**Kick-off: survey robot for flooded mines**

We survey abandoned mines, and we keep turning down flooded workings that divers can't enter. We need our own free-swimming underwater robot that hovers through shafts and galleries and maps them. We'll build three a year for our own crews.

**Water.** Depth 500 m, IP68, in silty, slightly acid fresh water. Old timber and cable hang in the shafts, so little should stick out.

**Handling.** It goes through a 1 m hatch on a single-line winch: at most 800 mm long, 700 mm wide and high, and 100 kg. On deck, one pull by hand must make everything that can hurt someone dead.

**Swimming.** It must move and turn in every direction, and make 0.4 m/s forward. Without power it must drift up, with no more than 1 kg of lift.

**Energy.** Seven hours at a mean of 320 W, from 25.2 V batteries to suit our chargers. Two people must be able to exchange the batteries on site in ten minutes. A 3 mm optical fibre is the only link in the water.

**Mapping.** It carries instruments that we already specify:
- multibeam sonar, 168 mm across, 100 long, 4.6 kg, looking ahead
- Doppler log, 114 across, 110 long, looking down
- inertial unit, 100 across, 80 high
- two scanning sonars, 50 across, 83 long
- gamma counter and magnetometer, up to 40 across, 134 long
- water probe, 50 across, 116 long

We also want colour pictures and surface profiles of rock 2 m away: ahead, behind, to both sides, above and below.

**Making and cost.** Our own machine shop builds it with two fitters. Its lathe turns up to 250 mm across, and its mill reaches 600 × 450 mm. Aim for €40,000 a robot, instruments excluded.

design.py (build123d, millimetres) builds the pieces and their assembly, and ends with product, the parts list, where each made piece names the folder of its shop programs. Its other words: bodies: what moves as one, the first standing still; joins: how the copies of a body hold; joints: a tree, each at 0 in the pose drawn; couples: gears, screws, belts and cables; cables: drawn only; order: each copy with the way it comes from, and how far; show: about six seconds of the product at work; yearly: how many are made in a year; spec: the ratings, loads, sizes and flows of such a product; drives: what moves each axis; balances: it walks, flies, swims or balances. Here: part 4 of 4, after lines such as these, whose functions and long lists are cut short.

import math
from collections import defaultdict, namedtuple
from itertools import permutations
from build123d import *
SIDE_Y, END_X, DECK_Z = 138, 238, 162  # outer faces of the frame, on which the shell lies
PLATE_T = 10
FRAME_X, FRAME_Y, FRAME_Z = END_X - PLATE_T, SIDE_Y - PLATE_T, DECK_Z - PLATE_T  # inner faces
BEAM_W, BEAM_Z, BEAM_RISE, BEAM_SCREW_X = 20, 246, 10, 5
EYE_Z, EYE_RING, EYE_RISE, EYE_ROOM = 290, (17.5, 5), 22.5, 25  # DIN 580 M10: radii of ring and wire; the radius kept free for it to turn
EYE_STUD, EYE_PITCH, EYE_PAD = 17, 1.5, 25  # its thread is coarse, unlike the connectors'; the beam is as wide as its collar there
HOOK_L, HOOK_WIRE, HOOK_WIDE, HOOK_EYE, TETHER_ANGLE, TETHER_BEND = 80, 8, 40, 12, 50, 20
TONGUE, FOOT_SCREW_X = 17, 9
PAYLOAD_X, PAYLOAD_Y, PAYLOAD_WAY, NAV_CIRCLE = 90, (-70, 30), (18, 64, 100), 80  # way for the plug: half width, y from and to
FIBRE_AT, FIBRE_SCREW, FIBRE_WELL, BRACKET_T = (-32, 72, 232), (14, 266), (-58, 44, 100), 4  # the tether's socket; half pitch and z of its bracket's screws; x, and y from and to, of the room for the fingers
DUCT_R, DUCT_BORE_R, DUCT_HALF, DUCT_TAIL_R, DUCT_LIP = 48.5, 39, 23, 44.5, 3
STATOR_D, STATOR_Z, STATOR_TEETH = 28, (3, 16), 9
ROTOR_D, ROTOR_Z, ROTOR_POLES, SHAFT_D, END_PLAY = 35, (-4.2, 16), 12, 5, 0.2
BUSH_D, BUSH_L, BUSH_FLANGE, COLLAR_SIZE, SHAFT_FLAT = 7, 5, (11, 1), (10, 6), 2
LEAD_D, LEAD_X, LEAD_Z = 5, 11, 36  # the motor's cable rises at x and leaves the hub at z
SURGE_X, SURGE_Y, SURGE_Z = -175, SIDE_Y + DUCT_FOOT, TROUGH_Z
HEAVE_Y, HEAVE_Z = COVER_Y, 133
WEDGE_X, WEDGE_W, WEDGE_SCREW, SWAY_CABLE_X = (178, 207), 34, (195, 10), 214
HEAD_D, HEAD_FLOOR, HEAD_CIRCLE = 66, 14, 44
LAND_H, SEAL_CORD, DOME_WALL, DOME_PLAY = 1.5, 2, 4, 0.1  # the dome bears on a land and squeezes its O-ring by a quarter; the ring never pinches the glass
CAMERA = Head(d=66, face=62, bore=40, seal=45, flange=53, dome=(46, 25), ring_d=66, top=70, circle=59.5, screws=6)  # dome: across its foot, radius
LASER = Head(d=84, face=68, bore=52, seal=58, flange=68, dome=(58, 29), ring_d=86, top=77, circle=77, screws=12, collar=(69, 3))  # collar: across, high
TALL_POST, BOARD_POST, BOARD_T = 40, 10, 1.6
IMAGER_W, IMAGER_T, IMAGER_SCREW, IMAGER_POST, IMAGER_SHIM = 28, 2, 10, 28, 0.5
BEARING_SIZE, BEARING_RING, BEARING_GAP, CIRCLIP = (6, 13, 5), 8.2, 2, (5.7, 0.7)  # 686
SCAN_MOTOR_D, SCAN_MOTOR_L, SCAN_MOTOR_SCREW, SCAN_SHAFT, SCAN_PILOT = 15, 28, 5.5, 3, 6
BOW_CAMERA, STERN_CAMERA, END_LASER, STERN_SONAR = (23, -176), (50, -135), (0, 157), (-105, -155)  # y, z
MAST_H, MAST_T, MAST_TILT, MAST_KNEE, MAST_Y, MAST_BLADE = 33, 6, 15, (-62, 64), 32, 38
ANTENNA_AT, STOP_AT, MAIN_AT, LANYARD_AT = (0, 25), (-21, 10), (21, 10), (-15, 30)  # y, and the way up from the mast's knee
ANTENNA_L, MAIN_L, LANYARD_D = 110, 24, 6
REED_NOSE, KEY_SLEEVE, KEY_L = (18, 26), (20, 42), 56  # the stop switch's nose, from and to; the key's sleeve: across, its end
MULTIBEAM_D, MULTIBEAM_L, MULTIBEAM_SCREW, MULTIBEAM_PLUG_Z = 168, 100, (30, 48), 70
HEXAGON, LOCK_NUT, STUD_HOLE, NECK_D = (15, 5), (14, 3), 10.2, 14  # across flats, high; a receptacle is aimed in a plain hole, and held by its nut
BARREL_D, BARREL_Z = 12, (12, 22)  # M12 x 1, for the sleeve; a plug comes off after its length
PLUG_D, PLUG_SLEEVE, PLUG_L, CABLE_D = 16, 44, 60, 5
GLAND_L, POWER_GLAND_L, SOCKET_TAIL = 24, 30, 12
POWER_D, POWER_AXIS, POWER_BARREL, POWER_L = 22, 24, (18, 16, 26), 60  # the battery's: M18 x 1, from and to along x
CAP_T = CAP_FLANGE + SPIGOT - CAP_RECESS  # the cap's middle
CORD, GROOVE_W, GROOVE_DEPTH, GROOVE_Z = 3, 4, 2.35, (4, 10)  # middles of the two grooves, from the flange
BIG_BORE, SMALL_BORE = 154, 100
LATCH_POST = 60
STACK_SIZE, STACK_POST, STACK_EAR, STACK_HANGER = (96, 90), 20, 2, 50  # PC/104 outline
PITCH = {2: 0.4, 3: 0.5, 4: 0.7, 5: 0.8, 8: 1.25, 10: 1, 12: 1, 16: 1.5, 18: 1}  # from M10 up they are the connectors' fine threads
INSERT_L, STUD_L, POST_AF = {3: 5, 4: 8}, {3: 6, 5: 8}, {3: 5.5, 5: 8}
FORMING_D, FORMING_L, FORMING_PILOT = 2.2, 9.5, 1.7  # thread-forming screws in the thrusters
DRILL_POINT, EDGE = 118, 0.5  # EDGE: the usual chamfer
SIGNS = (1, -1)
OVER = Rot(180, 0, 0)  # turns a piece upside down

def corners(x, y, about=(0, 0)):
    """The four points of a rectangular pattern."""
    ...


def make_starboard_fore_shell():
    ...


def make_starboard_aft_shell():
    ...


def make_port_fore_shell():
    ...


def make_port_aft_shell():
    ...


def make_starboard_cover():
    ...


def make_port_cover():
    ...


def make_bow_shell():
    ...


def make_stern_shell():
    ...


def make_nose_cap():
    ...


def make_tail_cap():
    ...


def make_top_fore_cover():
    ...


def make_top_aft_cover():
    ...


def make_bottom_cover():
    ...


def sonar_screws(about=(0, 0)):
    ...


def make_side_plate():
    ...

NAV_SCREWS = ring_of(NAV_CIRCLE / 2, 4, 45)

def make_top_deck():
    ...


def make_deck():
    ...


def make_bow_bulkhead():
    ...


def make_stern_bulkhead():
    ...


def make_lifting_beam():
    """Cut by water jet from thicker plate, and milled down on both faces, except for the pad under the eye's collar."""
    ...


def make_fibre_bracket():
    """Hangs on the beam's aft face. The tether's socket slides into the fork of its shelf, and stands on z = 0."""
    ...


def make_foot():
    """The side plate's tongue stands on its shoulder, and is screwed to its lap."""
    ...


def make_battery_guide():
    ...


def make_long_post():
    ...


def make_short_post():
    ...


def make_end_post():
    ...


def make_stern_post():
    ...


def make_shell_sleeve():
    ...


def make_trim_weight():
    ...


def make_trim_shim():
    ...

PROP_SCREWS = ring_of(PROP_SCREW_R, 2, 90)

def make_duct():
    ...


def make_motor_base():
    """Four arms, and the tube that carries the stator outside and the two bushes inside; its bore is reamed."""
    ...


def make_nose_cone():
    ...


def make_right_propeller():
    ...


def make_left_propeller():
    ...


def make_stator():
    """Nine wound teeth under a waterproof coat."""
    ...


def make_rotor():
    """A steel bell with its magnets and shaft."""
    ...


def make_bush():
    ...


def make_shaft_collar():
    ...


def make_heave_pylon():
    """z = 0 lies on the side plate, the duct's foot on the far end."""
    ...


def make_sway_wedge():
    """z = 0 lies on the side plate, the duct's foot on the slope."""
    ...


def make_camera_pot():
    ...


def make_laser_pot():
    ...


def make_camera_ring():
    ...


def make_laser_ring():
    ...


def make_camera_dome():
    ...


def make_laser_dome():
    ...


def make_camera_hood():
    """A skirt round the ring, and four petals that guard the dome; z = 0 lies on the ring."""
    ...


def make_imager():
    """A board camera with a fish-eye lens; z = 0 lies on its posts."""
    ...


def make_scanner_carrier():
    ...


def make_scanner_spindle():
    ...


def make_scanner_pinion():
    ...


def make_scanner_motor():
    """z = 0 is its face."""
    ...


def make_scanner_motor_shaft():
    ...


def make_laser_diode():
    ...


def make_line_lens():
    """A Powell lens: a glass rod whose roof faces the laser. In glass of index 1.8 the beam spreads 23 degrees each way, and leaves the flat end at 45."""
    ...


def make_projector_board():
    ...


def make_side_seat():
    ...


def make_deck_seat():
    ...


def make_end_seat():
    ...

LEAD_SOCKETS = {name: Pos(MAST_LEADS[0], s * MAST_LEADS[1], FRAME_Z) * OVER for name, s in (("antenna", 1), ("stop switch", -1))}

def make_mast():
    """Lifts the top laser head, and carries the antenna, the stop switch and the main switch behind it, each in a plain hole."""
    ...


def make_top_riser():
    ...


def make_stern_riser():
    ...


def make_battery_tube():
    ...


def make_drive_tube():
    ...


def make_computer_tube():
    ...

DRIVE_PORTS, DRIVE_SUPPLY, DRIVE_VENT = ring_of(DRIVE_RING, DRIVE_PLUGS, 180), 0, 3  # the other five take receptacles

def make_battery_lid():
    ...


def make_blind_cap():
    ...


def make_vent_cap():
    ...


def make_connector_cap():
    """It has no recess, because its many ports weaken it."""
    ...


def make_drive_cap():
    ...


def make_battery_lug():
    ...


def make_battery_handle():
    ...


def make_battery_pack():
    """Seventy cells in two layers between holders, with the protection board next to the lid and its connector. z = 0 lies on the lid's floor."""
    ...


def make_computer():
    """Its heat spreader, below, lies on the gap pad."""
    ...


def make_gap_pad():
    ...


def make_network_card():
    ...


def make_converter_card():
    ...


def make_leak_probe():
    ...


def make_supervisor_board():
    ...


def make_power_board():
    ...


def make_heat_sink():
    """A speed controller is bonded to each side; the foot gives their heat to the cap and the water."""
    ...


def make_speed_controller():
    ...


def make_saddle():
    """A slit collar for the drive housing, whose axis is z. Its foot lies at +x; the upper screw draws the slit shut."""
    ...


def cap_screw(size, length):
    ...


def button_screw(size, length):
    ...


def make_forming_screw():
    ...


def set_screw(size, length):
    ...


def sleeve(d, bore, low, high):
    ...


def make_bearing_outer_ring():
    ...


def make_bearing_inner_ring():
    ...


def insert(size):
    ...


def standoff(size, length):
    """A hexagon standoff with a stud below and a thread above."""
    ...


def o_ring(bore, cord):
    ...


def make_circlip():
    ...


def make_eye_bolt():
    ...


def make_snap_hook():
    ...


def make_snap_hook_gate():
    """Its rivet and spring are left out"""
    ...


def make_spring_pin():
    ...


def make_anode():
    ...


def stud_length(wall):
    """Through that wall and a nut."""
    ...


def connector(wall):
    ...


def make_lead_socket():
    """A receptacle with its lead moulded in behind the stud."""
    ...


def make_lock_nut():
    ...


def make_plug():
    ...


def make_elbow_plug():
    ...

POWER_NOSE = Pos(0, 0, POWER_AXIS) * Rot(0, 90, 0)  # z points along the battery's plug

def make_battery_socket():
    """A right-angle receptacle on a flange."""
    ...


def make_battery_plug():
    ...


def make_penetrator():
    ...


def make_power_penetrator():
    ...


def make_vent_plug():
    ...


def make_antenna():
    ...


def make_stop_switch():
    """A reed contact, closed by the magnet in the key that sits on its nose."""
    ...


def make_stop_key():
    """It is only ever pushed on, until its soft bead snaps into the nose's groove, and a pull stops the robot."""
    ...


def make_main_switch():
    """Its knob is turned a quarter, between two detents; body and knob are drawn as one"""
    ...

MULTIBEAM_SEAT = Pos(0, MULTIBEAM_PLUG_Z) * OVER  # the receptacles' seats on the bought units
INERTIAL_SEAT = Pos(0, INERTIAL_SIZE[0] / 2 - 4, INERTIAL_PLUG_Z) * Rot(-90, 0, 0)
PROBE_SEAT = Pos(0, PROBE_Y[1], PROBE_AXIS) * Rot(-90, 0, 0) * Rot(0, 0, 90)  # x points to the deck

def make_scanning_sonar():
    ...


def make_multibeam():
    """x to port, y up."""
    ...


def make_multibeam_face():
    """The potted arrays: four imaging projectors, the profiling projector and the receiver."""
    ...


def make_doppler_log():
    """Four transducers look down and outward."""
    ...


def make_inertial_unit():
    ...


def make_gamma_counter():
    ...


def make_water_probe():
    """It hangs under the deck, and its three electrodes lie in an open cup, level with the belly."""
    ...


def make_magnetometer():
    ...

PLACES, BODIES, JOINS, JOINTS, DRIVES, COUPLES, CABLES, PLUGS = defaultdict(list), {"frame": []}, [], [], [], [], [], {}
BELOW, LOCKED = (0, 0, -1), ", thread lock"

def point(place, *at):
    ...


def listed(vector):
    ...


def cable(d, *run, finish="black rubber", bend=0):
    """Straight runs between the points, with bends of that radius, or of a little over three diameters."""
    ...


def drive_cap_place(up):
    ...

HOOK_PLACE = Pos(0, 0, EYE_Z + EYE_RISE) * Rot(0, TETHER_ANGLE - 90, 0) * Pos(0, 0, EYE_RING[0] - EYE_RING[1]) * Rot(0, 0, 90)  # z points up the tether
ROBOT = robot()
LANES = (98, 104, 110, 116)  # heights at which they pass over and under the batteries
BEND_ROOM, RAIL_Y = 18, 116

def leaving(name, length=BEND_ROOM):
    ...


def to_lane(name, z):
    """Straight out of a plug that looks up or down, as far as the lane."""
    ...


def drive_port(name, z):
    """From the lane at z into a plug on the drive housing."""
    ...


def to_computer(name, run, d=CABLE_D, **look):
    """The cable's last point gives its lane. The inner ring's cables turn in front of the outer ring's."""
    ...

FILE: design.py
def lay_cables():
    low, second, third, high = LANES
    for up, name in ((1, "starboard"), (-1, "port")):
        y = -up * RAIL_Y
        for level, row in ((1, "upper"), (-1, "lower")):
            x, rail = SURGE_X + LEAD_Z, -up * (RAIL_Y + 3)
            motor_cable(f"{name} {row} surge", (x, rail, level * SURGE_Z), (x, rail, level * high), *drive_port(f"{name} {row} surge", level * high))
        x, z, out = (BEAM_W / 2 + TONGUE) / 2, DECK_Z - LEAD_D + EDGE, -up * (HEAVE_Y - DUCT_R)  # through the deck's notch, beside the lifting tongue
        motor_cable(name + " heave", (0, out, HEAVE_Z + LEAD_Z), (x, -up * (SIDE_Y + BEND_ROOM), z), (x, y, z), (x, y, high + 6), *drive_port(name + " heave", high + 6))
        (plug, corner), tip = leaving(name + " battery", 32), point(drive_cap_place(up), *DRIVE_PORTS[DRIVE_SUPPLY], POWER_GLAND_L)
        cable(10, plug, corner, (corner.X, -up * 172, corner.Z), (tip.X, -up * (FRAME_Y - 6), 0), tip)
        to_computer(name + " link", [*to_lane(name + " link port", up * 92), (0, -up * 90, up * 92)])
        to_computer(name + " laser head", [*leaving(name + " laser head", 22), (-156, -up * 84, -third)])
        to_computer(name + " camera", [*leaving(name + " camera", 34), (100, -up * 76, -third), (-90, -up * 76, -third)])
    for end, name, housing in ((1, "fore sway", "starboard sway"), (-1, "aft sway", "port sway")):
        exit_at, x = point(PLUGS[name], 0, 0, LEAD_Z), end * SWAY_CABLE_X
        across = [(x, -108, -low + 12)] if end > 0 else [(x, -108, -70), (-150, -100, -70), (-60, -60, -low), (100, 60, -low)]
        motor_cable(name, (x, exit_at.Y + abs(exit_at.X) - SWAY_CABLE_X, 0), (x, -108, 0), *across, *drive_port(housing, across[-1][2]))
    for name, z in {"top camera": low, "top sonar": third, "top laser head": high, "magnetometer": second, "stern laser head": second, "bottom camera": -low, "bottom laser head": -85, "water probe": -85, "gamma counter": -second}.items():
        to_computer(name, to_lane(name, z))
    for name, z in {"bow laser head": third, "inertial unit": high, "bow camera": -second, "stern sonar": -high}.items():
        tip, corner = leaving(name, BEND_ROOM - 2)
        to_computer(name, [tip, corner, (corner.X, corner.Y, z)])
    to_computer("doppler log", leaving("doppler log"))
    to_computer("multibeam", [*leaving("multibeam", 12), (110, -10, low)])
    to_computer("stern camera", [*leaving("stern camera", 12), (-140, STERN_CAMERA[0], -third)])
    for name, d in (("antenna", 4), ("stop switch", CABLE_D)):
        to_computer(name, to_lane(name, 72), d)
    # The mast's leads leave their units downward, and cross under the cover to their sockets; the two switches share one.
    tails, z = {name: point(seat, 0, 0, -stud_length(PLATE_T) - SOCKET_TAIL) for name, seat in LEAD_SOCKETS.items()}, DECK_Z + 30
    for name, socket, behind in (("antenna", "antenna", 22), ("stop switch", "stop switch", 10), ("main switch", "stop switch", 10)):
        start, down, tail = point(PLUGS[name + " body"], EDGE - NECK_D / 2, 0, behind), point(PLUGS[name + " body"], -20, 0, behind), tails[socket]
        cable(4, start, down, (down.X, down.Y, z), (tail.X, tail.Y, z), tail)
    key, knot = PLUGS["stop switch body"], (LANYARD_AT[1] - STOP_AT[1], LANYARD_AT[0] - STOP_AT[0])
    loop = ((0, 0, KEY_L), (0, 0, KEY_L + 20), (40, -6, KEY_L + 20), (40, -6, 40), (*knot, 12), (*knot, -MAST_T))
    cable(LANYARD_D, *(point(key, *at) for at in loop))  # it keeps the key from being lost, and is knotted behind the mast
    # A braided grip takes the tether's pull to the hook; behind it the fibre hangs slack. For lifting, the hook comes off the eye and the sling goes on.
    through, grip = HOOK_L - 2 * HOOK_WIRE - 1.6, (HOOK_L + 20, HOOK_L + 130)
    loop = ((0, grip[0]), (10, HOOK_L), (10, through), (-10, through), (-10, HOOK_L), (0, grip[0]))
    cable(3, *(point(HOOK_PLACE, 0, *at) for at in loop), finish="orange plastic")
    cable(7, *(point(HOOK_PLACE, 0, 0, z) for z in grip), finish="orange plastic")
    slack = [(-10, 20, EYE_Z + 80), *leaving("tether", 40)[::-1]]
    cable(3, point(HOOK_PLACE, 0, 0, grip[1] + 40), point(HOOK_PLACE, 0, 0, grip[0] + 5), *slack, finish="yellow plastic", bend=TETHER_BEND)
    tail = point(Pos(*FIBRE_AT), 0, 0, -stud_length(PLATE_T) - SOCKET_TAIL)
    to_computer("tether", [tail, (tail.X, tail.Y, high + 6)], 3, finish="yellow plastic")


def motor_cable(name, *run):
    """The stator's lead; its plug is moulded on once it is through the motor base."""
    cable(LEAD_D, point(PLUGS[name], LEAD_X, 0, STATOR_Z[1]), point(PLUGS[name], LEAD_X, 0, LEAD_Z), *run)


lay_cables()


def copies(name, piece):
    return [place * piece for place in PLACES[name]]


if __name__ == "__main__":
    assembly = Compound(children=[
        *copies("Anode", make_anode()),  # Anode
        *copies("Antenna", make_antenna()),  # Antenna
        *copies("Battery guide", make_battery_guide()),  # Battery guide
        *copies("Battery handle", make_battery_handle()),  # Battery handle
        *copies("Battery lid", make_battery_lid()),  # Battery lid
        *copies("Battery lug", make_battery_lug()),  # Battery lug
        *copies("Battery pack", make_battery_pack()),  # Battery pack
        *copies("Battery plug", make_battery_plug()),  # Battery plug
        *copies("Battery socket", make_battery_socket()),  # Battery socket
        *copies("Battery tube", make_battery_tube()),  # Battery tube
        *copies("Bearing inner ring", make_bearing_inner_ring()),  # Bearing inner ring
        *copies("Bearing outer ring", make_bearing_outer_ring()),  # Bearing outer ring
        *copies("Bearing spacer", sleeve(8, 6.1, 0, BEARING_GAP)),  # Bearing spacer
        *copies("Blind cap", make_blind_cap()),  # Blind cap
        *copies("Bottom cover", make_bottom_cover()),  # Bottom cover
        *copies("Bow bulkhead", make_bow_bulkhead()),  # Bow bulkhead
        *copies("Bow shell", make_bow_shell()),  # Bow shell
        *copies("Bush", make_bush()),  # Bush
        *copies("Camera O-ring", o_ring(CAMERA.seal, SEAL_CORD)),  # Camera O-ring
        *copies("Camera dome", make_camera_dome()),  # Camera dome
        *copies("Camera hood", make_camera_hood()),  # Camera hood
        *copies("Camera pot", make_camera_pot()),  # Camera pot
        *copies("Camera ring", make_camera_ring()),  # Camera ring
        *copies("Circlip", make_circlip()),  # Circlip
        *copies("Coax plug", make_plug()),  # Coax plug
        *copies("Coax socket", make_lead_socket()),  # Coax socket
        *copies("Computer", make_computer()),  # Computer
        *copies("Computer tube", make_computer_tube()),  # Computer tube
        *copies("Connector", connector(HEAD_FLOOR)),  # Connector
        *copies("Connector cap", make_connector_cap()),  # Connector cap
        *copies("Converter card", make_converter_card()),  # Converter card
        *copies("Deck", make_deck()),  # Deck
        *copies("Deck seat", make_deck_seat()),  # Deck seat
        *copies("Doppler log", make_doppler_log()),  # Doppler log
        *copies("Drive cap", make_drive_cap()),  # Drive cap
        *copies("Drive tube", make_drive_tube()),  # Drive tube
        *copies("Duct", make_duct()),  # Duct
        *copies("Elbow plug", make_elbow_plug()),  # Elbow plug
        *copies("End post", make_end_post()),  # End post
        *copies("End seat", make_end_seat()),  # End seat
        *copies("Eye bolt", make_eye_bolt()),  # Eye bolt
        *copies("Fibre bracket", make_fibre_bracket()),  # Fibre bracket
        *copies("Fibre plug", make_plug()),  # Fibre plug
        *copies("Fibre socket", make_lead_socket()),  # Fibre socket
        *copies("Foot", make_foot()),  # Foot
        *copies("Forming screw", make_forming_screw()),  # Forming screw
        *copies("Gamma counter", make_gamma_counter()),  # Gamma counter
        *copies("Gap pad", make_gap_pad()),  # Gap pad
        *copies("Heat sink", make_heat_sink()),  # Heat sink
        *copies("Heave pylon", make_heave_pylon()),  # Heave pylon
        *copies("Imager", make_imager()),  # Imager
        *copies("Imager shim", sleeve(6, 3.05, 0, IMAGER_SHIM)),  # Imager shim
        *copies("Inertial unit", make_inertial_unit()),  # Inertial unit
        *copies("Large O-ring", o_ring(BIG_BORE - 5, CORD)),  # Large O-ring
        *copies("Laser O-ring", o_ring(LASER.seal, SEAL_CORD)),  # Laser O-ring
        *copies("Laser diode", make_laser_diode()),  # Laser diode
        *copies("Laser dome", make_laser_dome()),  # Laser dome
        *copies("Laser pot", make_laser_pot()),  # Laser pot
        *copies("Laser ring", make_laser_ring()),  # Laser ring
        *copies("Leak probe", make_leak_probe()),  # Leak probe
        *copies("Left propeller", make_left_propeller()),  # Left propeller
        *copies("Lifting beam", make_lifting_beam()),  # Lifting beam
        *copies("Line lens", make_line_lens()),  # Line lens
        *copies("Link connector", connector(CAP_T)),  # Link connector
        *copies("Lock nut", make_lock_nut()),  # Lock nut
        *copies("Long post", make_long_post()),  # Long post
        *copies("Magnetometer", make_magnetometer()),  # Magnetometer
        *copies("Main switch", make_main_switch()),  # Main switch
        *copies("Mast", make_mast()),  # Mast
        *copies("Motor base", make_motor_base()),  # Motor base
        *copies("Multibeam face", make_multibeam_face()),  # Multibeam face
        *copies("Multibeam sonar", make_multibeam()),  # Multibeam sonar
        *copies("Network card", make_network_card()),  # Network card
        *copies("Nose cap", make_nose_cap()),  # Nose cap
        *copies("Nose cone", make_nose_cone()),  # Nose cone
        *copies("Penetrator", make_penetrator()),  # Penetrator
        *copies("Plug", make_plug()),  # Plug
        *copies("Port aft shell", make_port_aft_shell()),  # Port aft shell
        *copies("Port cover", make_port_cover()),  # Port cover
        *copies("Port fore shell", make_port_fore_shell()),  # Port fore shell
        *copies("Power board", make_power_board()),  # Power board
        *copies("Power penetrator", make_power_penetrator()),  # Power penetrator
        *copies("Projector board", make_projector_board()),  # Projector board
        *copies("Right propeller", make_right_propeller()),  # Right propeller
        *copies("Rotor", make_rotor()),  # Rotor
        *copies("Saddle", make_saddle()),  # Saddle
        *copies("Scanner carrier", make_scanner_carrier()),  # Scanner carrier
        *copies("Scanner motor", make_scanner_motor()),  # Scanner motor
        *copies("Scanner motor shaft", make_scanner_motor_shaft()),  # Scanner motor shaft
        *copies("Scanner pinion", make_scanner_pinion()),  # Scanner pinion
        *copies("Scanner spindle", make_scanner_spindle()),  # Scanner spindle
        *copies("Scanning sonar", make_scanning_sonar()),  # Scanning sonar
        *copies("Shaft collar", make_shaft_collar()),  # Shaft collar
        *copies("Shell sleeve", make_shell_sleeve()),  # Shell sleeve
        *copies("Short post", make_short_post()),  # Short post
        *copies("Side plate", make_side_plate()),  # Side plate
        *copies("Side seat", make_side_seat()),  # Side seat
        *copies("Small O-ring", o_ring(SMALL_BORE - 5, CORD)),  # Small O-ring
        *copies("Snap hook", make_snap_hook()),  # Snap hook
        *copies("Snap hook gate", make_snap_hook_gate()),  # Snap hook gate
        *copies("Spacer", sleeve(6, 3.2, 0, BOARD_POST)),  # Spacer
        *copies("Speed controller", make_speed_controller()),  # Speed controller
        *copies("Spring pin", make_spring_pin()),  # Spring pin
        *copies("Starboard aft shell", make_starboard_aft_shell()),  # Starboard aft shell
        *copies("Starboard cover", make_starboard_cover()),  # Starboard cover
        *copies("Starboard fore shell", make_starboard_fore_shell()),  # Starboard fore shell
        *copies("Stator", make_stator()),  # Stator
        *copies("Stern bulkhead", make_stern_bulkhead()),  # Stern bulkhead
        *copies("Stern post", make_stern_post()),  # Stern post
        *copies("Stern riser", make_stern_riser()),  # Stern riser
        *copies("Stern shell", make_stern_shell()),  # Stern shell
        *copies("Stop key", make_stop_key()),  # Stop key
        *copies("Stop switch", make_stop_switch()),  # Stop switch
        *copies("Supervisor board", make_supervisor_board()),  # Supervisor board
        *copies("Sway wedge", make_sway_wedge()),  # Sway wedge
        *copies("Switch socket", make_lead_socket()),  # Switch socket
        *copies("Tail cap", make_tail_cap()),  # Tail cap
        *copies("Thruster connector", connector(CAP_T)),  # Thruster connector
        *copies("Thruster plug", make_elbow_plug()),  # Thruster plug
        *copies("Top aft cover", make_top_aft_cover()),  # Top aft cover
        *copies("Top deck", make_top_deck()),  # Top deck
        *copies("Top fore cover", make_top_fore_cover()),  # Top fore cover
        *copies("Top riser", make_top_riser()),  # Top riser
        *copies("Trim shim", make_trim_shim()),  # Trim shim
        *copies("Trim weight", make_trim_weight()),  # Trim weight
        *copies("Vent cap", make_vent_cap()),  # Vent cap
        *copies("Vent plug", make_vent_plug()),  # Vent plug
        *copies("Water probe", make_water_probe()),  # Water probe
        *copies("Button screw M3x6", button_screw(3, 6)),  # Button screw M3x6
        *copies("Button screw M3x6, thread lock", button_screw(3, 6)),  # Button screw M3x6, thread lock
        *copies("Button screw M5x20", button_screw(5, 20)),  # Button screw M5x20
        *copies("Button screw M5x25", button_screw(5, 25)),  # Button screw M5x25
        *copies("Cap screw M2x6", cap_screw(2, 6)),  # Cap screw M2x6
        *copies("Cap screw M3x12, thread lock", cap_screw(3, 12)),  # Cap screw M3x12, thread lock
        *copies("Cap screw M3x16", cap_screw(3, 16)),  # Cap screw M3x16
        *copies("Cap screw M3x16, thread lock", cap_screw(3, 16)),  # Cap screw M3x16, thread lock
        *copies("Cap screw M3x20", cap_screw(3, 20)),  # Cap screw M3x20
        *copies("Cap screw M4x10, thread lock", cap_screw(4, 10)),  # Cap screw M4x10, thread lock
        *copies("Cap screw M4x12", cap_screw(4, 12)),  # Cap screw M4x12
        *copies("Cap screw M4x16", cap_screw(4, 16)),  # Cap screw M4x16
        *copies("Cap screw M4x20", cap_screw(4, 20)),  # Cap screw M4x20
        *copies("Cap screw M4x35", cap_screw(4, 35)),  # Cap screw M4x35
        *copies("Cap screw M4x40", cap_screw(4, 40)),  # Cap screw M4x40
        *copies("Cap screw M4x50", cap_screw(4, 50)),  # Cap screw M4x50
        *copies("Cap screw M5x12", cap_screw(5, 12)),  # Cap screw M5x12
        *copies("Cap screw M5x16", cap_screw(5, 16)),  # Cap screw M5x16
        *copies("Cap screw M5x20", cap_screw(5, 20)),  # Cap screw M5x20
        *copies("Cap screw M5x30", cap_screw(5, 30)),  # Cap screw M5x30
        *copies("Cap screw M5x35", cap_screw(5, 35)),  # Cap screw M5x35
        *copies("Cap screw M5x55", cap_screw(5, 55)),  # Cap screw M5x55
        *copies("Cap screw M5x90", cap_screw(5, 90)),  # Cap screw M5x90
        *copies("Insert M3", insert(3)),  # Insert M3
        *copies("Insert M4", insert(4)),  # Insert M4
        *copies("Set screw M2x3, thread lock", set_screw(2, 3)),  # Set screw M2x3, thread lock
        *copies("Set screw M3x3, thread lock", set_screw(3, 3)),  # Set screw M3x3, thread lock
        *copies("Standoff M3x20", standoff(3, 20)),  # Standoff M3x20
        *copies("Standoff M3x28", standoff(3, 28)),  # Standoff M3x28
        *copies("Standoff M3x40", standoff(3, 40)),  # Standoff M3x40
        *copies("Standoff M3x50", standoff(3, 50)),  # Standoff M3x50
        *copies("Standoff M5x60", standoff(5, 60)),  # Standoff M5x60
    ])


def made(material, finish, *names):
    return {name: {"folder": name.lower().replace(" ", "_"), "material": material, "finish": finish} for name in names}


def bought(name, material, finish, grams, *threads, **more):
    return {"bought": name, "material": material, "finish": finish, "grams": grams, **({"threads": list(threads)} if threads else {}), **more}


def thread(size, start, end, male=False):
    return {"male": male, "d": size, "pitch": PITCH[size], "from": list(start), "to": list(end)}


def stud(size, length=HEAD_FLOOR):
    return thread(size, (0, 0, 0), (0, 0, -length), True)


def sleeve_thread(seat=Location(), male=True, d=BARREL_D, reach=BARREL_Z):
    return thread(d, *(listed(point(seat, 0, 0, z)) for z in reach), male)


def receptacles(name, kind, wall, grams):
    return {name: bought(f"underwater bulkhead receptacle, stud M10 x 1, with O-ring and key, {kind}, 60 bar", STAINLESS, "stainless steel", grams, stud(10, stud_length(wall)), sleeve_thread())}


def plugs(name, kind):
    return {name: bought(f"moulded underwater plug with locking sleeve M12 x 1, {kind}, 60 bar", "polyurethane", "black rubber", 16, sleeve_thread(male=False))}


def sockets(size, points):
    return [thread(size, (x, y, 0), (x, y, 2 * size + 2)) for x, y in points]


def standoffs(size, length, material, grams):
    name = f"hexagon pillar M{size} x {length} with stud, {material}"
    return {f"Standoff M{size}x{length}": bought(name, material, material, grams, stud(size, STUD_L[size]), thread(size, (0, 0, length), (0, 0, length - 2 * size)))}


ALUMINIUM, STAINLESS, BLACK_METAL = "aluminium 6061-T6", "stainless steel 316", "#202124 anodised"
# Stainless screws, pins and connectors go into the aluminium with an insulating paste, unless they are locked or hold an anode
SCREW_STANDARDS = {"Cap screw": "ISO4762", "Button screw": "ISO7380", "Set screw": "ISO4026"}
# The scanners have no magnet that turns: that of a coreless motor stands still in its steel case, and its steady field is calibrated out of the magnetometer.
GEARMOTOR = "coreless planetary gear motor 15 mm, 24 V 1 W, 64:1, 150 rpm, 0.012 N m, with optical encoder"
THRUSTER_MOTOR = "frameless brushless outer-rotor motor 28 x 13, 9 teeth, 24 V 10 A, 0.3 N m, 18 A peak, sensorless, potted for use under water"
MULTIBEAM = "multibeam imaging and profiling sonar 500 kHz, 24 V 22 W, 500 m"
STOP_SWITCH = "emergency stop: potted reed switch with a magnet key moulded in rubber, whose bead snaps into a groove round its nose of 12, drawn by a pull of 20 to 40 N, stud M10 x 1, 48 V 0.5 A, 60 bar"
SNAP_HOOK = "asymmetric snap hook 80 x 8, stainless, gate opening at least 12"
PROBE_THREADS = [*sockets(5, [(0, y) for y in PAYLOAD_Y]), sleeve_thread(PROBE_SEAT)]
THRUSTERS = [drive["joint"] for drive in DRIVES if "laser" not in drive["joint"]]
SCANNERS = [drive["joint"] for drive in DRIVES if "laser" in drive["joint"]]


def spin(word, degrees):
    """Left-hand propellers turn the other way."""
    return {name: degrees * (-1 if any(copy.startswith("Left") for copy in BODIES[name]) else 1) for name in THRUSTERS if word in name}


product = {
    "name": "UX-1Neo underwater robot for flooded mines",
    "yearly": 3,
    "pieces": {
        **made("foam", "#1b1c1e paint", "Starboard fore shell", "Starboard aft shell", "Port fore shell", "Port aft shell", "Starboard cover", "Port cover"),
        **made("foam", "#1b1c1e paint", "Bow shell", "Stern shell", "Nose cap", "Tail cap", "Top fore cover", "Top aft cover", "Bottom cover"),
        **made(ALUMINIUM, BLACK_METAL, "Side plate", "Deck", "Top deck", "Bow bulkhead", "Stern bulkhead", "Lifting beam", "Battery lug", "Camera pot", "Camera ring", "Laser pot", "Laser ring"),
        **made(ALUMINIUM, BLACK_METAL, "Battery tube", "Computer tube", "Drive tube", "Battery lid", "Blind cap", "Vent cap", "Connector cap", "Drive cap", "Long post", "Short post", "End post", "Stern post", "Shell sleeve"),
        **made(ALUMINIUM, "aluminium", "Scanner carrier", "Heat sink"),
        **made("brass C360", "brass", "Scanner spindle", "Scanner pinion"),
        **made(STAINLESS, "stainless steel", "Trim weight", "Trim shim"),
        **made("HDPE", "black plastic", "Foot"),
        **made("acetal (POM)", "black plastic", "Battery guide"),
        **made("PA12", "black plastic", "Duct", "Motor base", "Nose cone", "Heave pylon", "Sway wedge", "Camera hood", "Side seat", "Deck seat", "End seat"),
        **made("PA12", "black plastic", "Mast", "Top riser", "Stern riser", "Saddle", "Battery handle", "Fibre bracket"),
        **made("PA12", "#2a6fd6 plastic", "Right propeller", "Left propeller"),
        **made("FR4", "white", "Projector board"),
        **made("FR4", "green", "Supervisor board", "Power board"),
        "Stator": bought(THRUSTER_MOTOR, "electrical steel", "dark green plastic", 42),
        "Rotor": bought(THRUSTER_MOTOR, "stainless steel 420", "stainless steel", 58, *(thread(3, (x, y, ROTOR_Z[0]), (x, y, -END_PLAY)) for x, y in PROP_SCREWS)),
        "Bush": bought("flanged plain bush 5 x 7 x 5, flange 11, plastic", "acetal (POM)", "dark grey plastic", 0.22),
        "Shaft collar": bought("shaft collar DIN 705 5 x 10 x 6, stainless", STAINLESS, "stainless steel", 2.6, thread(3, (COLLAR_SIZE[0] / 2, 0, COLLAR_SIZE[1] / 2), (SHAFT_D / 2, 0, COLLAR_SIZE[1] / 2))),
        "Camera dome": bought("glass dome port 46, flange 53, 60 bar", "glass", "clear", 27),
        "Laser dome": bought("glass dome port 58, flange 68, 60 bar", "glass", "clear", 57),
        "Imager": bought("Ethernet board camera with fish-eye lens and trigger input, 24 V 2 W", "aluminium", "black plastic", 16),
        "Laser diode": bought("laser diode module 13 x 16, 520 nm, 9 to 30 V 0.6 W", "brass", "brass", 10),
        "Line lens": bought("Powell lens 9 x 9, 90 degrees, glass of index 1.8", "glass", "clear", 1.5),
        "Scanner motor": bought(GEARMOTOR, "steel", "steel", 22, *(thread(2, (0, s * SCAN_MOTOR_SCREW, 0), (0, s * SCAN_MOTOR_SCREW, -3.5)) for s in SIGNS)),
        "Scanner motor shaft": bought(GEARMOTOR, "stainless steel 420", "stainless steel", 1),
        "Bearing outer ring": {"bought": "BEARING 686"},
        "Bearing inner ring": {"bought": "BEARING 686"},
        "Circlip": bought("shaft circlip DIN 471 6 x 0.7, groove 5.7 x 0.8, stainless", "stainless spring steel 301", "stainless steel", 0.14, flexible=True),
        "Bearing spacer": bought("ground spacer for inner rings 6.1 x 8 x 2, stainless", "stainless steel 420", "stainless steel", 0.33),
        "Imager shim": bought("shim ring DIN 988 3 x 6 x 0.5, stainless", STAINLESS, "stainless steel", 0.08),
        "Spacer": bought("round spacer M3 x 10, bore 3.2, outside 6, aluminium", "aluminium", "aluminium", 0.55),
        "Battery pack": bought("lithium-ion battery 7S10P of 21700 cells, 25.2 V 50 Ah 1260 Wh, with protection board, 60 A fuse and thermistor; the board has a solid-state switch with precharge and an enable input, a fuel gauge on CAN and a leak input", "steel", "blue plastic", 5300),
        "Computer": bought("single-board computer, PC/104 outline, 12 V 35 W, with heat spreader and 2.4 GHz Wi-Fi module", "aluminium", "aluminium", 380),
        "Gap pad": bought("thermal gap pad 72 x 86 x 4, 3 W/mK, self-adhesive", "silicone", "grey rubber", 70),
        "Network card": bought("Ethernet switch with fibre port, PC/104 outline, 12 V 8 W", "FR4", "green", 110),
        "Converter card": bought("DC-DC converter 24 V to 12 V 100 W, PC/104 outline", "FR4", "green", 170),
        "Leak probe": bought("leak probe, two gilded electrodes on a sponge, 5 V", "FR4", "green", 1),
        "Speed controller": bought("brushless speed controller 7 to 30 V 30 A, sensorless, reversible, on CAN, with settable limits of winding and supply current", "FR4", "blue plastic", 16),
        "Multibeam sonar": bought(MULTIBEAM, "aluminium", "#3c4a55 anodised", 4400, *sockets(5, corners(*MULTIBEAM_SCREW)), sleeve_thread(MULTIBEAM_SEAT)),
        "Multibeam face": bought(MULTIBEAM, "polyurethane", "#123f8c plastic", 200),
        "Scanning sonar": bought("scanning sonar 700 kHz, 24 V 4 W, 750 m", "aluminium", "black plastic", 330, *sockets(4, sonar_screws()), sleeve_thread(OVER)),
        "Doppler log": bought("Doppler velocity log 1 MHz with pressure sensor, 24 V 2 W, 500 m", "titanium", "black plastic", 2100, *sockets(5, NAV_SCREWS), sleeve_thread(OVER)),
        "Inertial unit": bought("fibre-optic inertial unit in a pressure case, 24 V 8 W", "aluminium", BLACK_METAL, 1250, *sockets(5, NAV_SCREWS), sleeve_thread(INERTIAL_SEAT)),
        "Gamma counter": bought("gamma counter in a pressure case, 24 V 1 W", "titanium", "titanium", 620, *PROBE_THREADS),
        "Water probe": bought("pH, conductivity and temperature probe, 24 V 1 W", "titanium", "titanium", 380, *sockets(4, sonar_screws()), sleeve_thread(OVER)),
        "Magnetometer": bought("three-axis fluxgate magnetometer in a pressure case, 24 V 1 W", "titanium", "titanium", 210, *PROBE_THREADS),
        **receptacles("Connector", "8 poles, 10 A", HEAD_FLOOR, 24),
        **receptacles("Link connector", "8 poles, 10 A", CAP_T, 26),
        **receptacles("Thruster connector", "3 poles, 20 A", CAP_T, 26),
        **receptacles("Switch socket", "8 poles, 10 A, with moulded lead", PLATE_T, 23),
        **receptacles("Coax socket", "coaxial, 50 ohm, with moulded lead", PLATE_T, 23),
        **receptacles("Fibre socket", "one optical fibre, with moulded lead", PLATE_T, 23),
        **plugs("Plug", "straight, 8 poles, 10 A"),
        **plugs("Elbow plug", "right-angle, 8 poles, 10 A"),
        **plugs("Thruster plug", "right-angle, 3 poles, 20 A"),
        **plugs("Coax plug", "straight, coaxial, 50 ohm"),
        **plugs("Fibre plug", "straight, one optical fibre"),
        "Battery socket": bought("right-angle underwater receptacle on a flange, spigot 16, with O-ring, 2 poles of 60 A and 4 for signals, 60 bar", STAINLESS, "stainless steel", 110, sleeve_thread(POWER_NOSE, True, POWER_BARREL[0], POWER_BARREL[1:])),
        "Battery plug": bought("moulded underwater plug with locking sleeve M18 x 1, 2 poles of 60 A and 4 for signals, 60 bar", "polyurethane", "black rubber", 45, sleeve_thread(Location(), False, POWER_BARREL[0], POWER_BARREL[1:])),
        "Penetrator": bought("potted cable penetrator M10 x 1 with O-ring, for cables of 3 to 5, 60 bar", STAINLESS, "stainless steel", 22, stud(10)),
        "Power penetrator": bought("potted cable penetrator M16 x 1.5 with O-ring, for a cable of 10, 60 bar", STAINLESS, "stainless steel", 56, stud(16)),
        "Lock nut": bought("thin lock nut M10 x 1, 14 across flats, 3 high, stainless", STAINLESS, "stainless steel", 2.2, thread(10, (0, 0, 0), (0, 0, LOCK_NUT[1]))),
        "Vent plug": bought("vacuum port and relief valve M10 x 1 with O-ring, 60 bar", STAINLESS, "stainless steel", 18, stud(10)),
        "Antenna": bought("potted antenna 2.4 GHz, stud M10 x 1", STAINLESS, "black rubber", 32, stud(10, stud_length(MAST_T))),
        "Stop switch": bought(STOP_SWITCH, STAINLESS, "black rubber", 24, stud(10, stud_length(MAST_T))),
        "Stop key": bought(STOP_SWITCH, "rubber NBR", "black rubber", 14),
        "Main switch": bought("potted rotary switch, on and off, stud M10 x 1, 48 V 0.5 A, 60 bar", STAINLESS, "black rubber", 24, stud(10, stud_length(MAST_T))),
        "Anode": bought("zinc anode 15 x 12, bore 5.5", "zinc", "zinc", 13),
        "Spring pin": bought("slotted spring pin ISO 8752 3 x 10, heavy duty, stainless", "stainless spring steel 301", "stainless steel", 0.33),
        "Snap hook": bought(SNAP_HOOK, STAINLESS, "stainless steel", 52),
        "Snap hook gate": bought(SNAP_HOOK, STAINLESS, "stainless steel", 14),
        "Eye bolt": bought("eye bolt DIN580 M10, 230 kg, stainless A2", "stainless steel 304", "stainless steel", 92, {**stud(10, EYE_STUD), "pitch": EYE_PITCH}),
        "Camera O-ring": {"bought": f"ORING {CAMERA.seal}x{SEAL_CORD}", "material": "rubber NBR"},
        "Laser O-ring": {"bought": f"ORING {LASER.seal}x{SEAL_CORD}", "material": "rubber NBR"},
        "Large O-ring": {"bought": f"ORING {BIG_BORE - 5}x{CORD}", "material": "rubber NBR"},
        "Small O-ring": {"bought": f"ORING {SMALL_BORE - 5}x{CORD}", "material": "rubber NBR"},
        "Forming screw": {"bought": f"TAPPING {FORMING_D}x{FORMING_L}", "material": STAINLESS, "finish": "stainless steel"},
        **{f"Insert M{size}": {"bought": f"INSERT M{size}x{length}"} for size, length in INSERT_L.items()},
        **standoffs(3, STACK_POST, "brass", 4.4),
        **standoffs(3, IMAGER_POST, "brass", 6.2),
        **standoffs(3, TALL_POST, "brass", 8.9),
        **standoffs(3, STACK_HANGER, "brass", 11),
        **standoffs(5, LATCH_POST, STAINLESS, 26),
        **{name: {"bought": name.removesuffix(LOCKED).replace(kind, standard), "material": STAINLESS, "finish": "stainless steel"} for kind, standard in SCREW_STANDARDS.items() for name in PLACES if name.startswith(kind)},
    },
    "bodies": BODIES,
    "joins": JOINS,
    "joints": JOINTS,
    "couples": COUPLES,
    "drives": DRIVES,
    "balances": True,  # it swims
    # Rails; the batteries give 25.2 V, from 29.4 V full to 21 V empty
    #   57 A peak from each battery, through its 60 A fuse and its own switch, by a water-cooled cable of 2 x 6 mm2 to the power board on its side
    #   48 A peak, switched on each power board, through four 15 A fuses to four speed controllers. Each is set to 12 A from the supply and 18.5 A in the
    #     windings (the peak of 0.55 N m, 240 W at full speed), and feeds one thruster by a 20 A connector and a three-core cable
    #   8.5 A peak from either power board, through a 10 A fuse and a link cable to the supervisor board, where ideal diodes join the two
    #   2.3 A through a 4 A fuse and a 10 A socket to the converter card
    #   12 V, 3.6 A from the converter card to the computer, its radio and the network card; 5 V, 0.2 A on the supervisor board
    #   1.1 A to the multibeam, 0.4 A or less to each camera, scanning sonar, science module, the Doppler log and the inertial unit,
    #     each through a resettable fuse on the supervisor board, with data in the same cable
    #   0.6 A peak, switched and through a resettable fuse, to each of the six projector boards; each drives its LEDs (0.5 A regulated, 1300 lm for a
    #     quarter of the time), laser and scanner motor (0.05 A), and reads the encoder, the optical home sensor and a humidity sensor that warns of a leak
    # Each head has its own channel of a bus switch, behind series resistors and clamps, and each trigger and leak line its own resistor:
    #   a wet or crushed cable costs that one unit, and leaves the thrusters running.
    # The main switch on the mast grounds both batteries' enable inputs; they precharge the rails, then close. With it off, all connectors are dead.
    # The stop switch feeds the RUN line, which turns on the power boards and the laser heads. With its key off, or a cable cut, thrusters and lasers are dead.
    # The key is only ever pushed on, so that one pull draws it; a snag on its lanyard can do so too.
    # One CAN bus, in the link cables, joins the supervisor board to the speed controllers and to the batteries, which report charge, current, heat and leaks.
    # The supervisor board reads the leak probes of the computer and drive housings, and one trigger line from it times all cameras and laser heads.
    # No axis has a brake, and there is no fan. The yellow tether is the fibre to the surface; it is plugged in from outside, beside the lifting eye.
    "cables": CABLES,
    "order": ROBOT.steps,
    "show": [
        {"move": spin("heave", -1080), "seconds": 1.2, "steady": True},
        {"move": spin("surge", 1440), "seconds": 1.5, "steady": True},
        {"move": spin("sway", 1080), "seconds": 1, "steady": True},
        {"light": True, "seconds": 0.3},
        {"move": {**dict.fromkeys(SCANNERS, 720), **spin("surge", 2160), **spin("heave", -360)}, "seconds": 2, "steady": True},
    ],
    "spec": {"grams": 85000, "depth_m": 500, "volts": 25.2, "watts": 320, "run_hours": 7, "ip": 68},
}
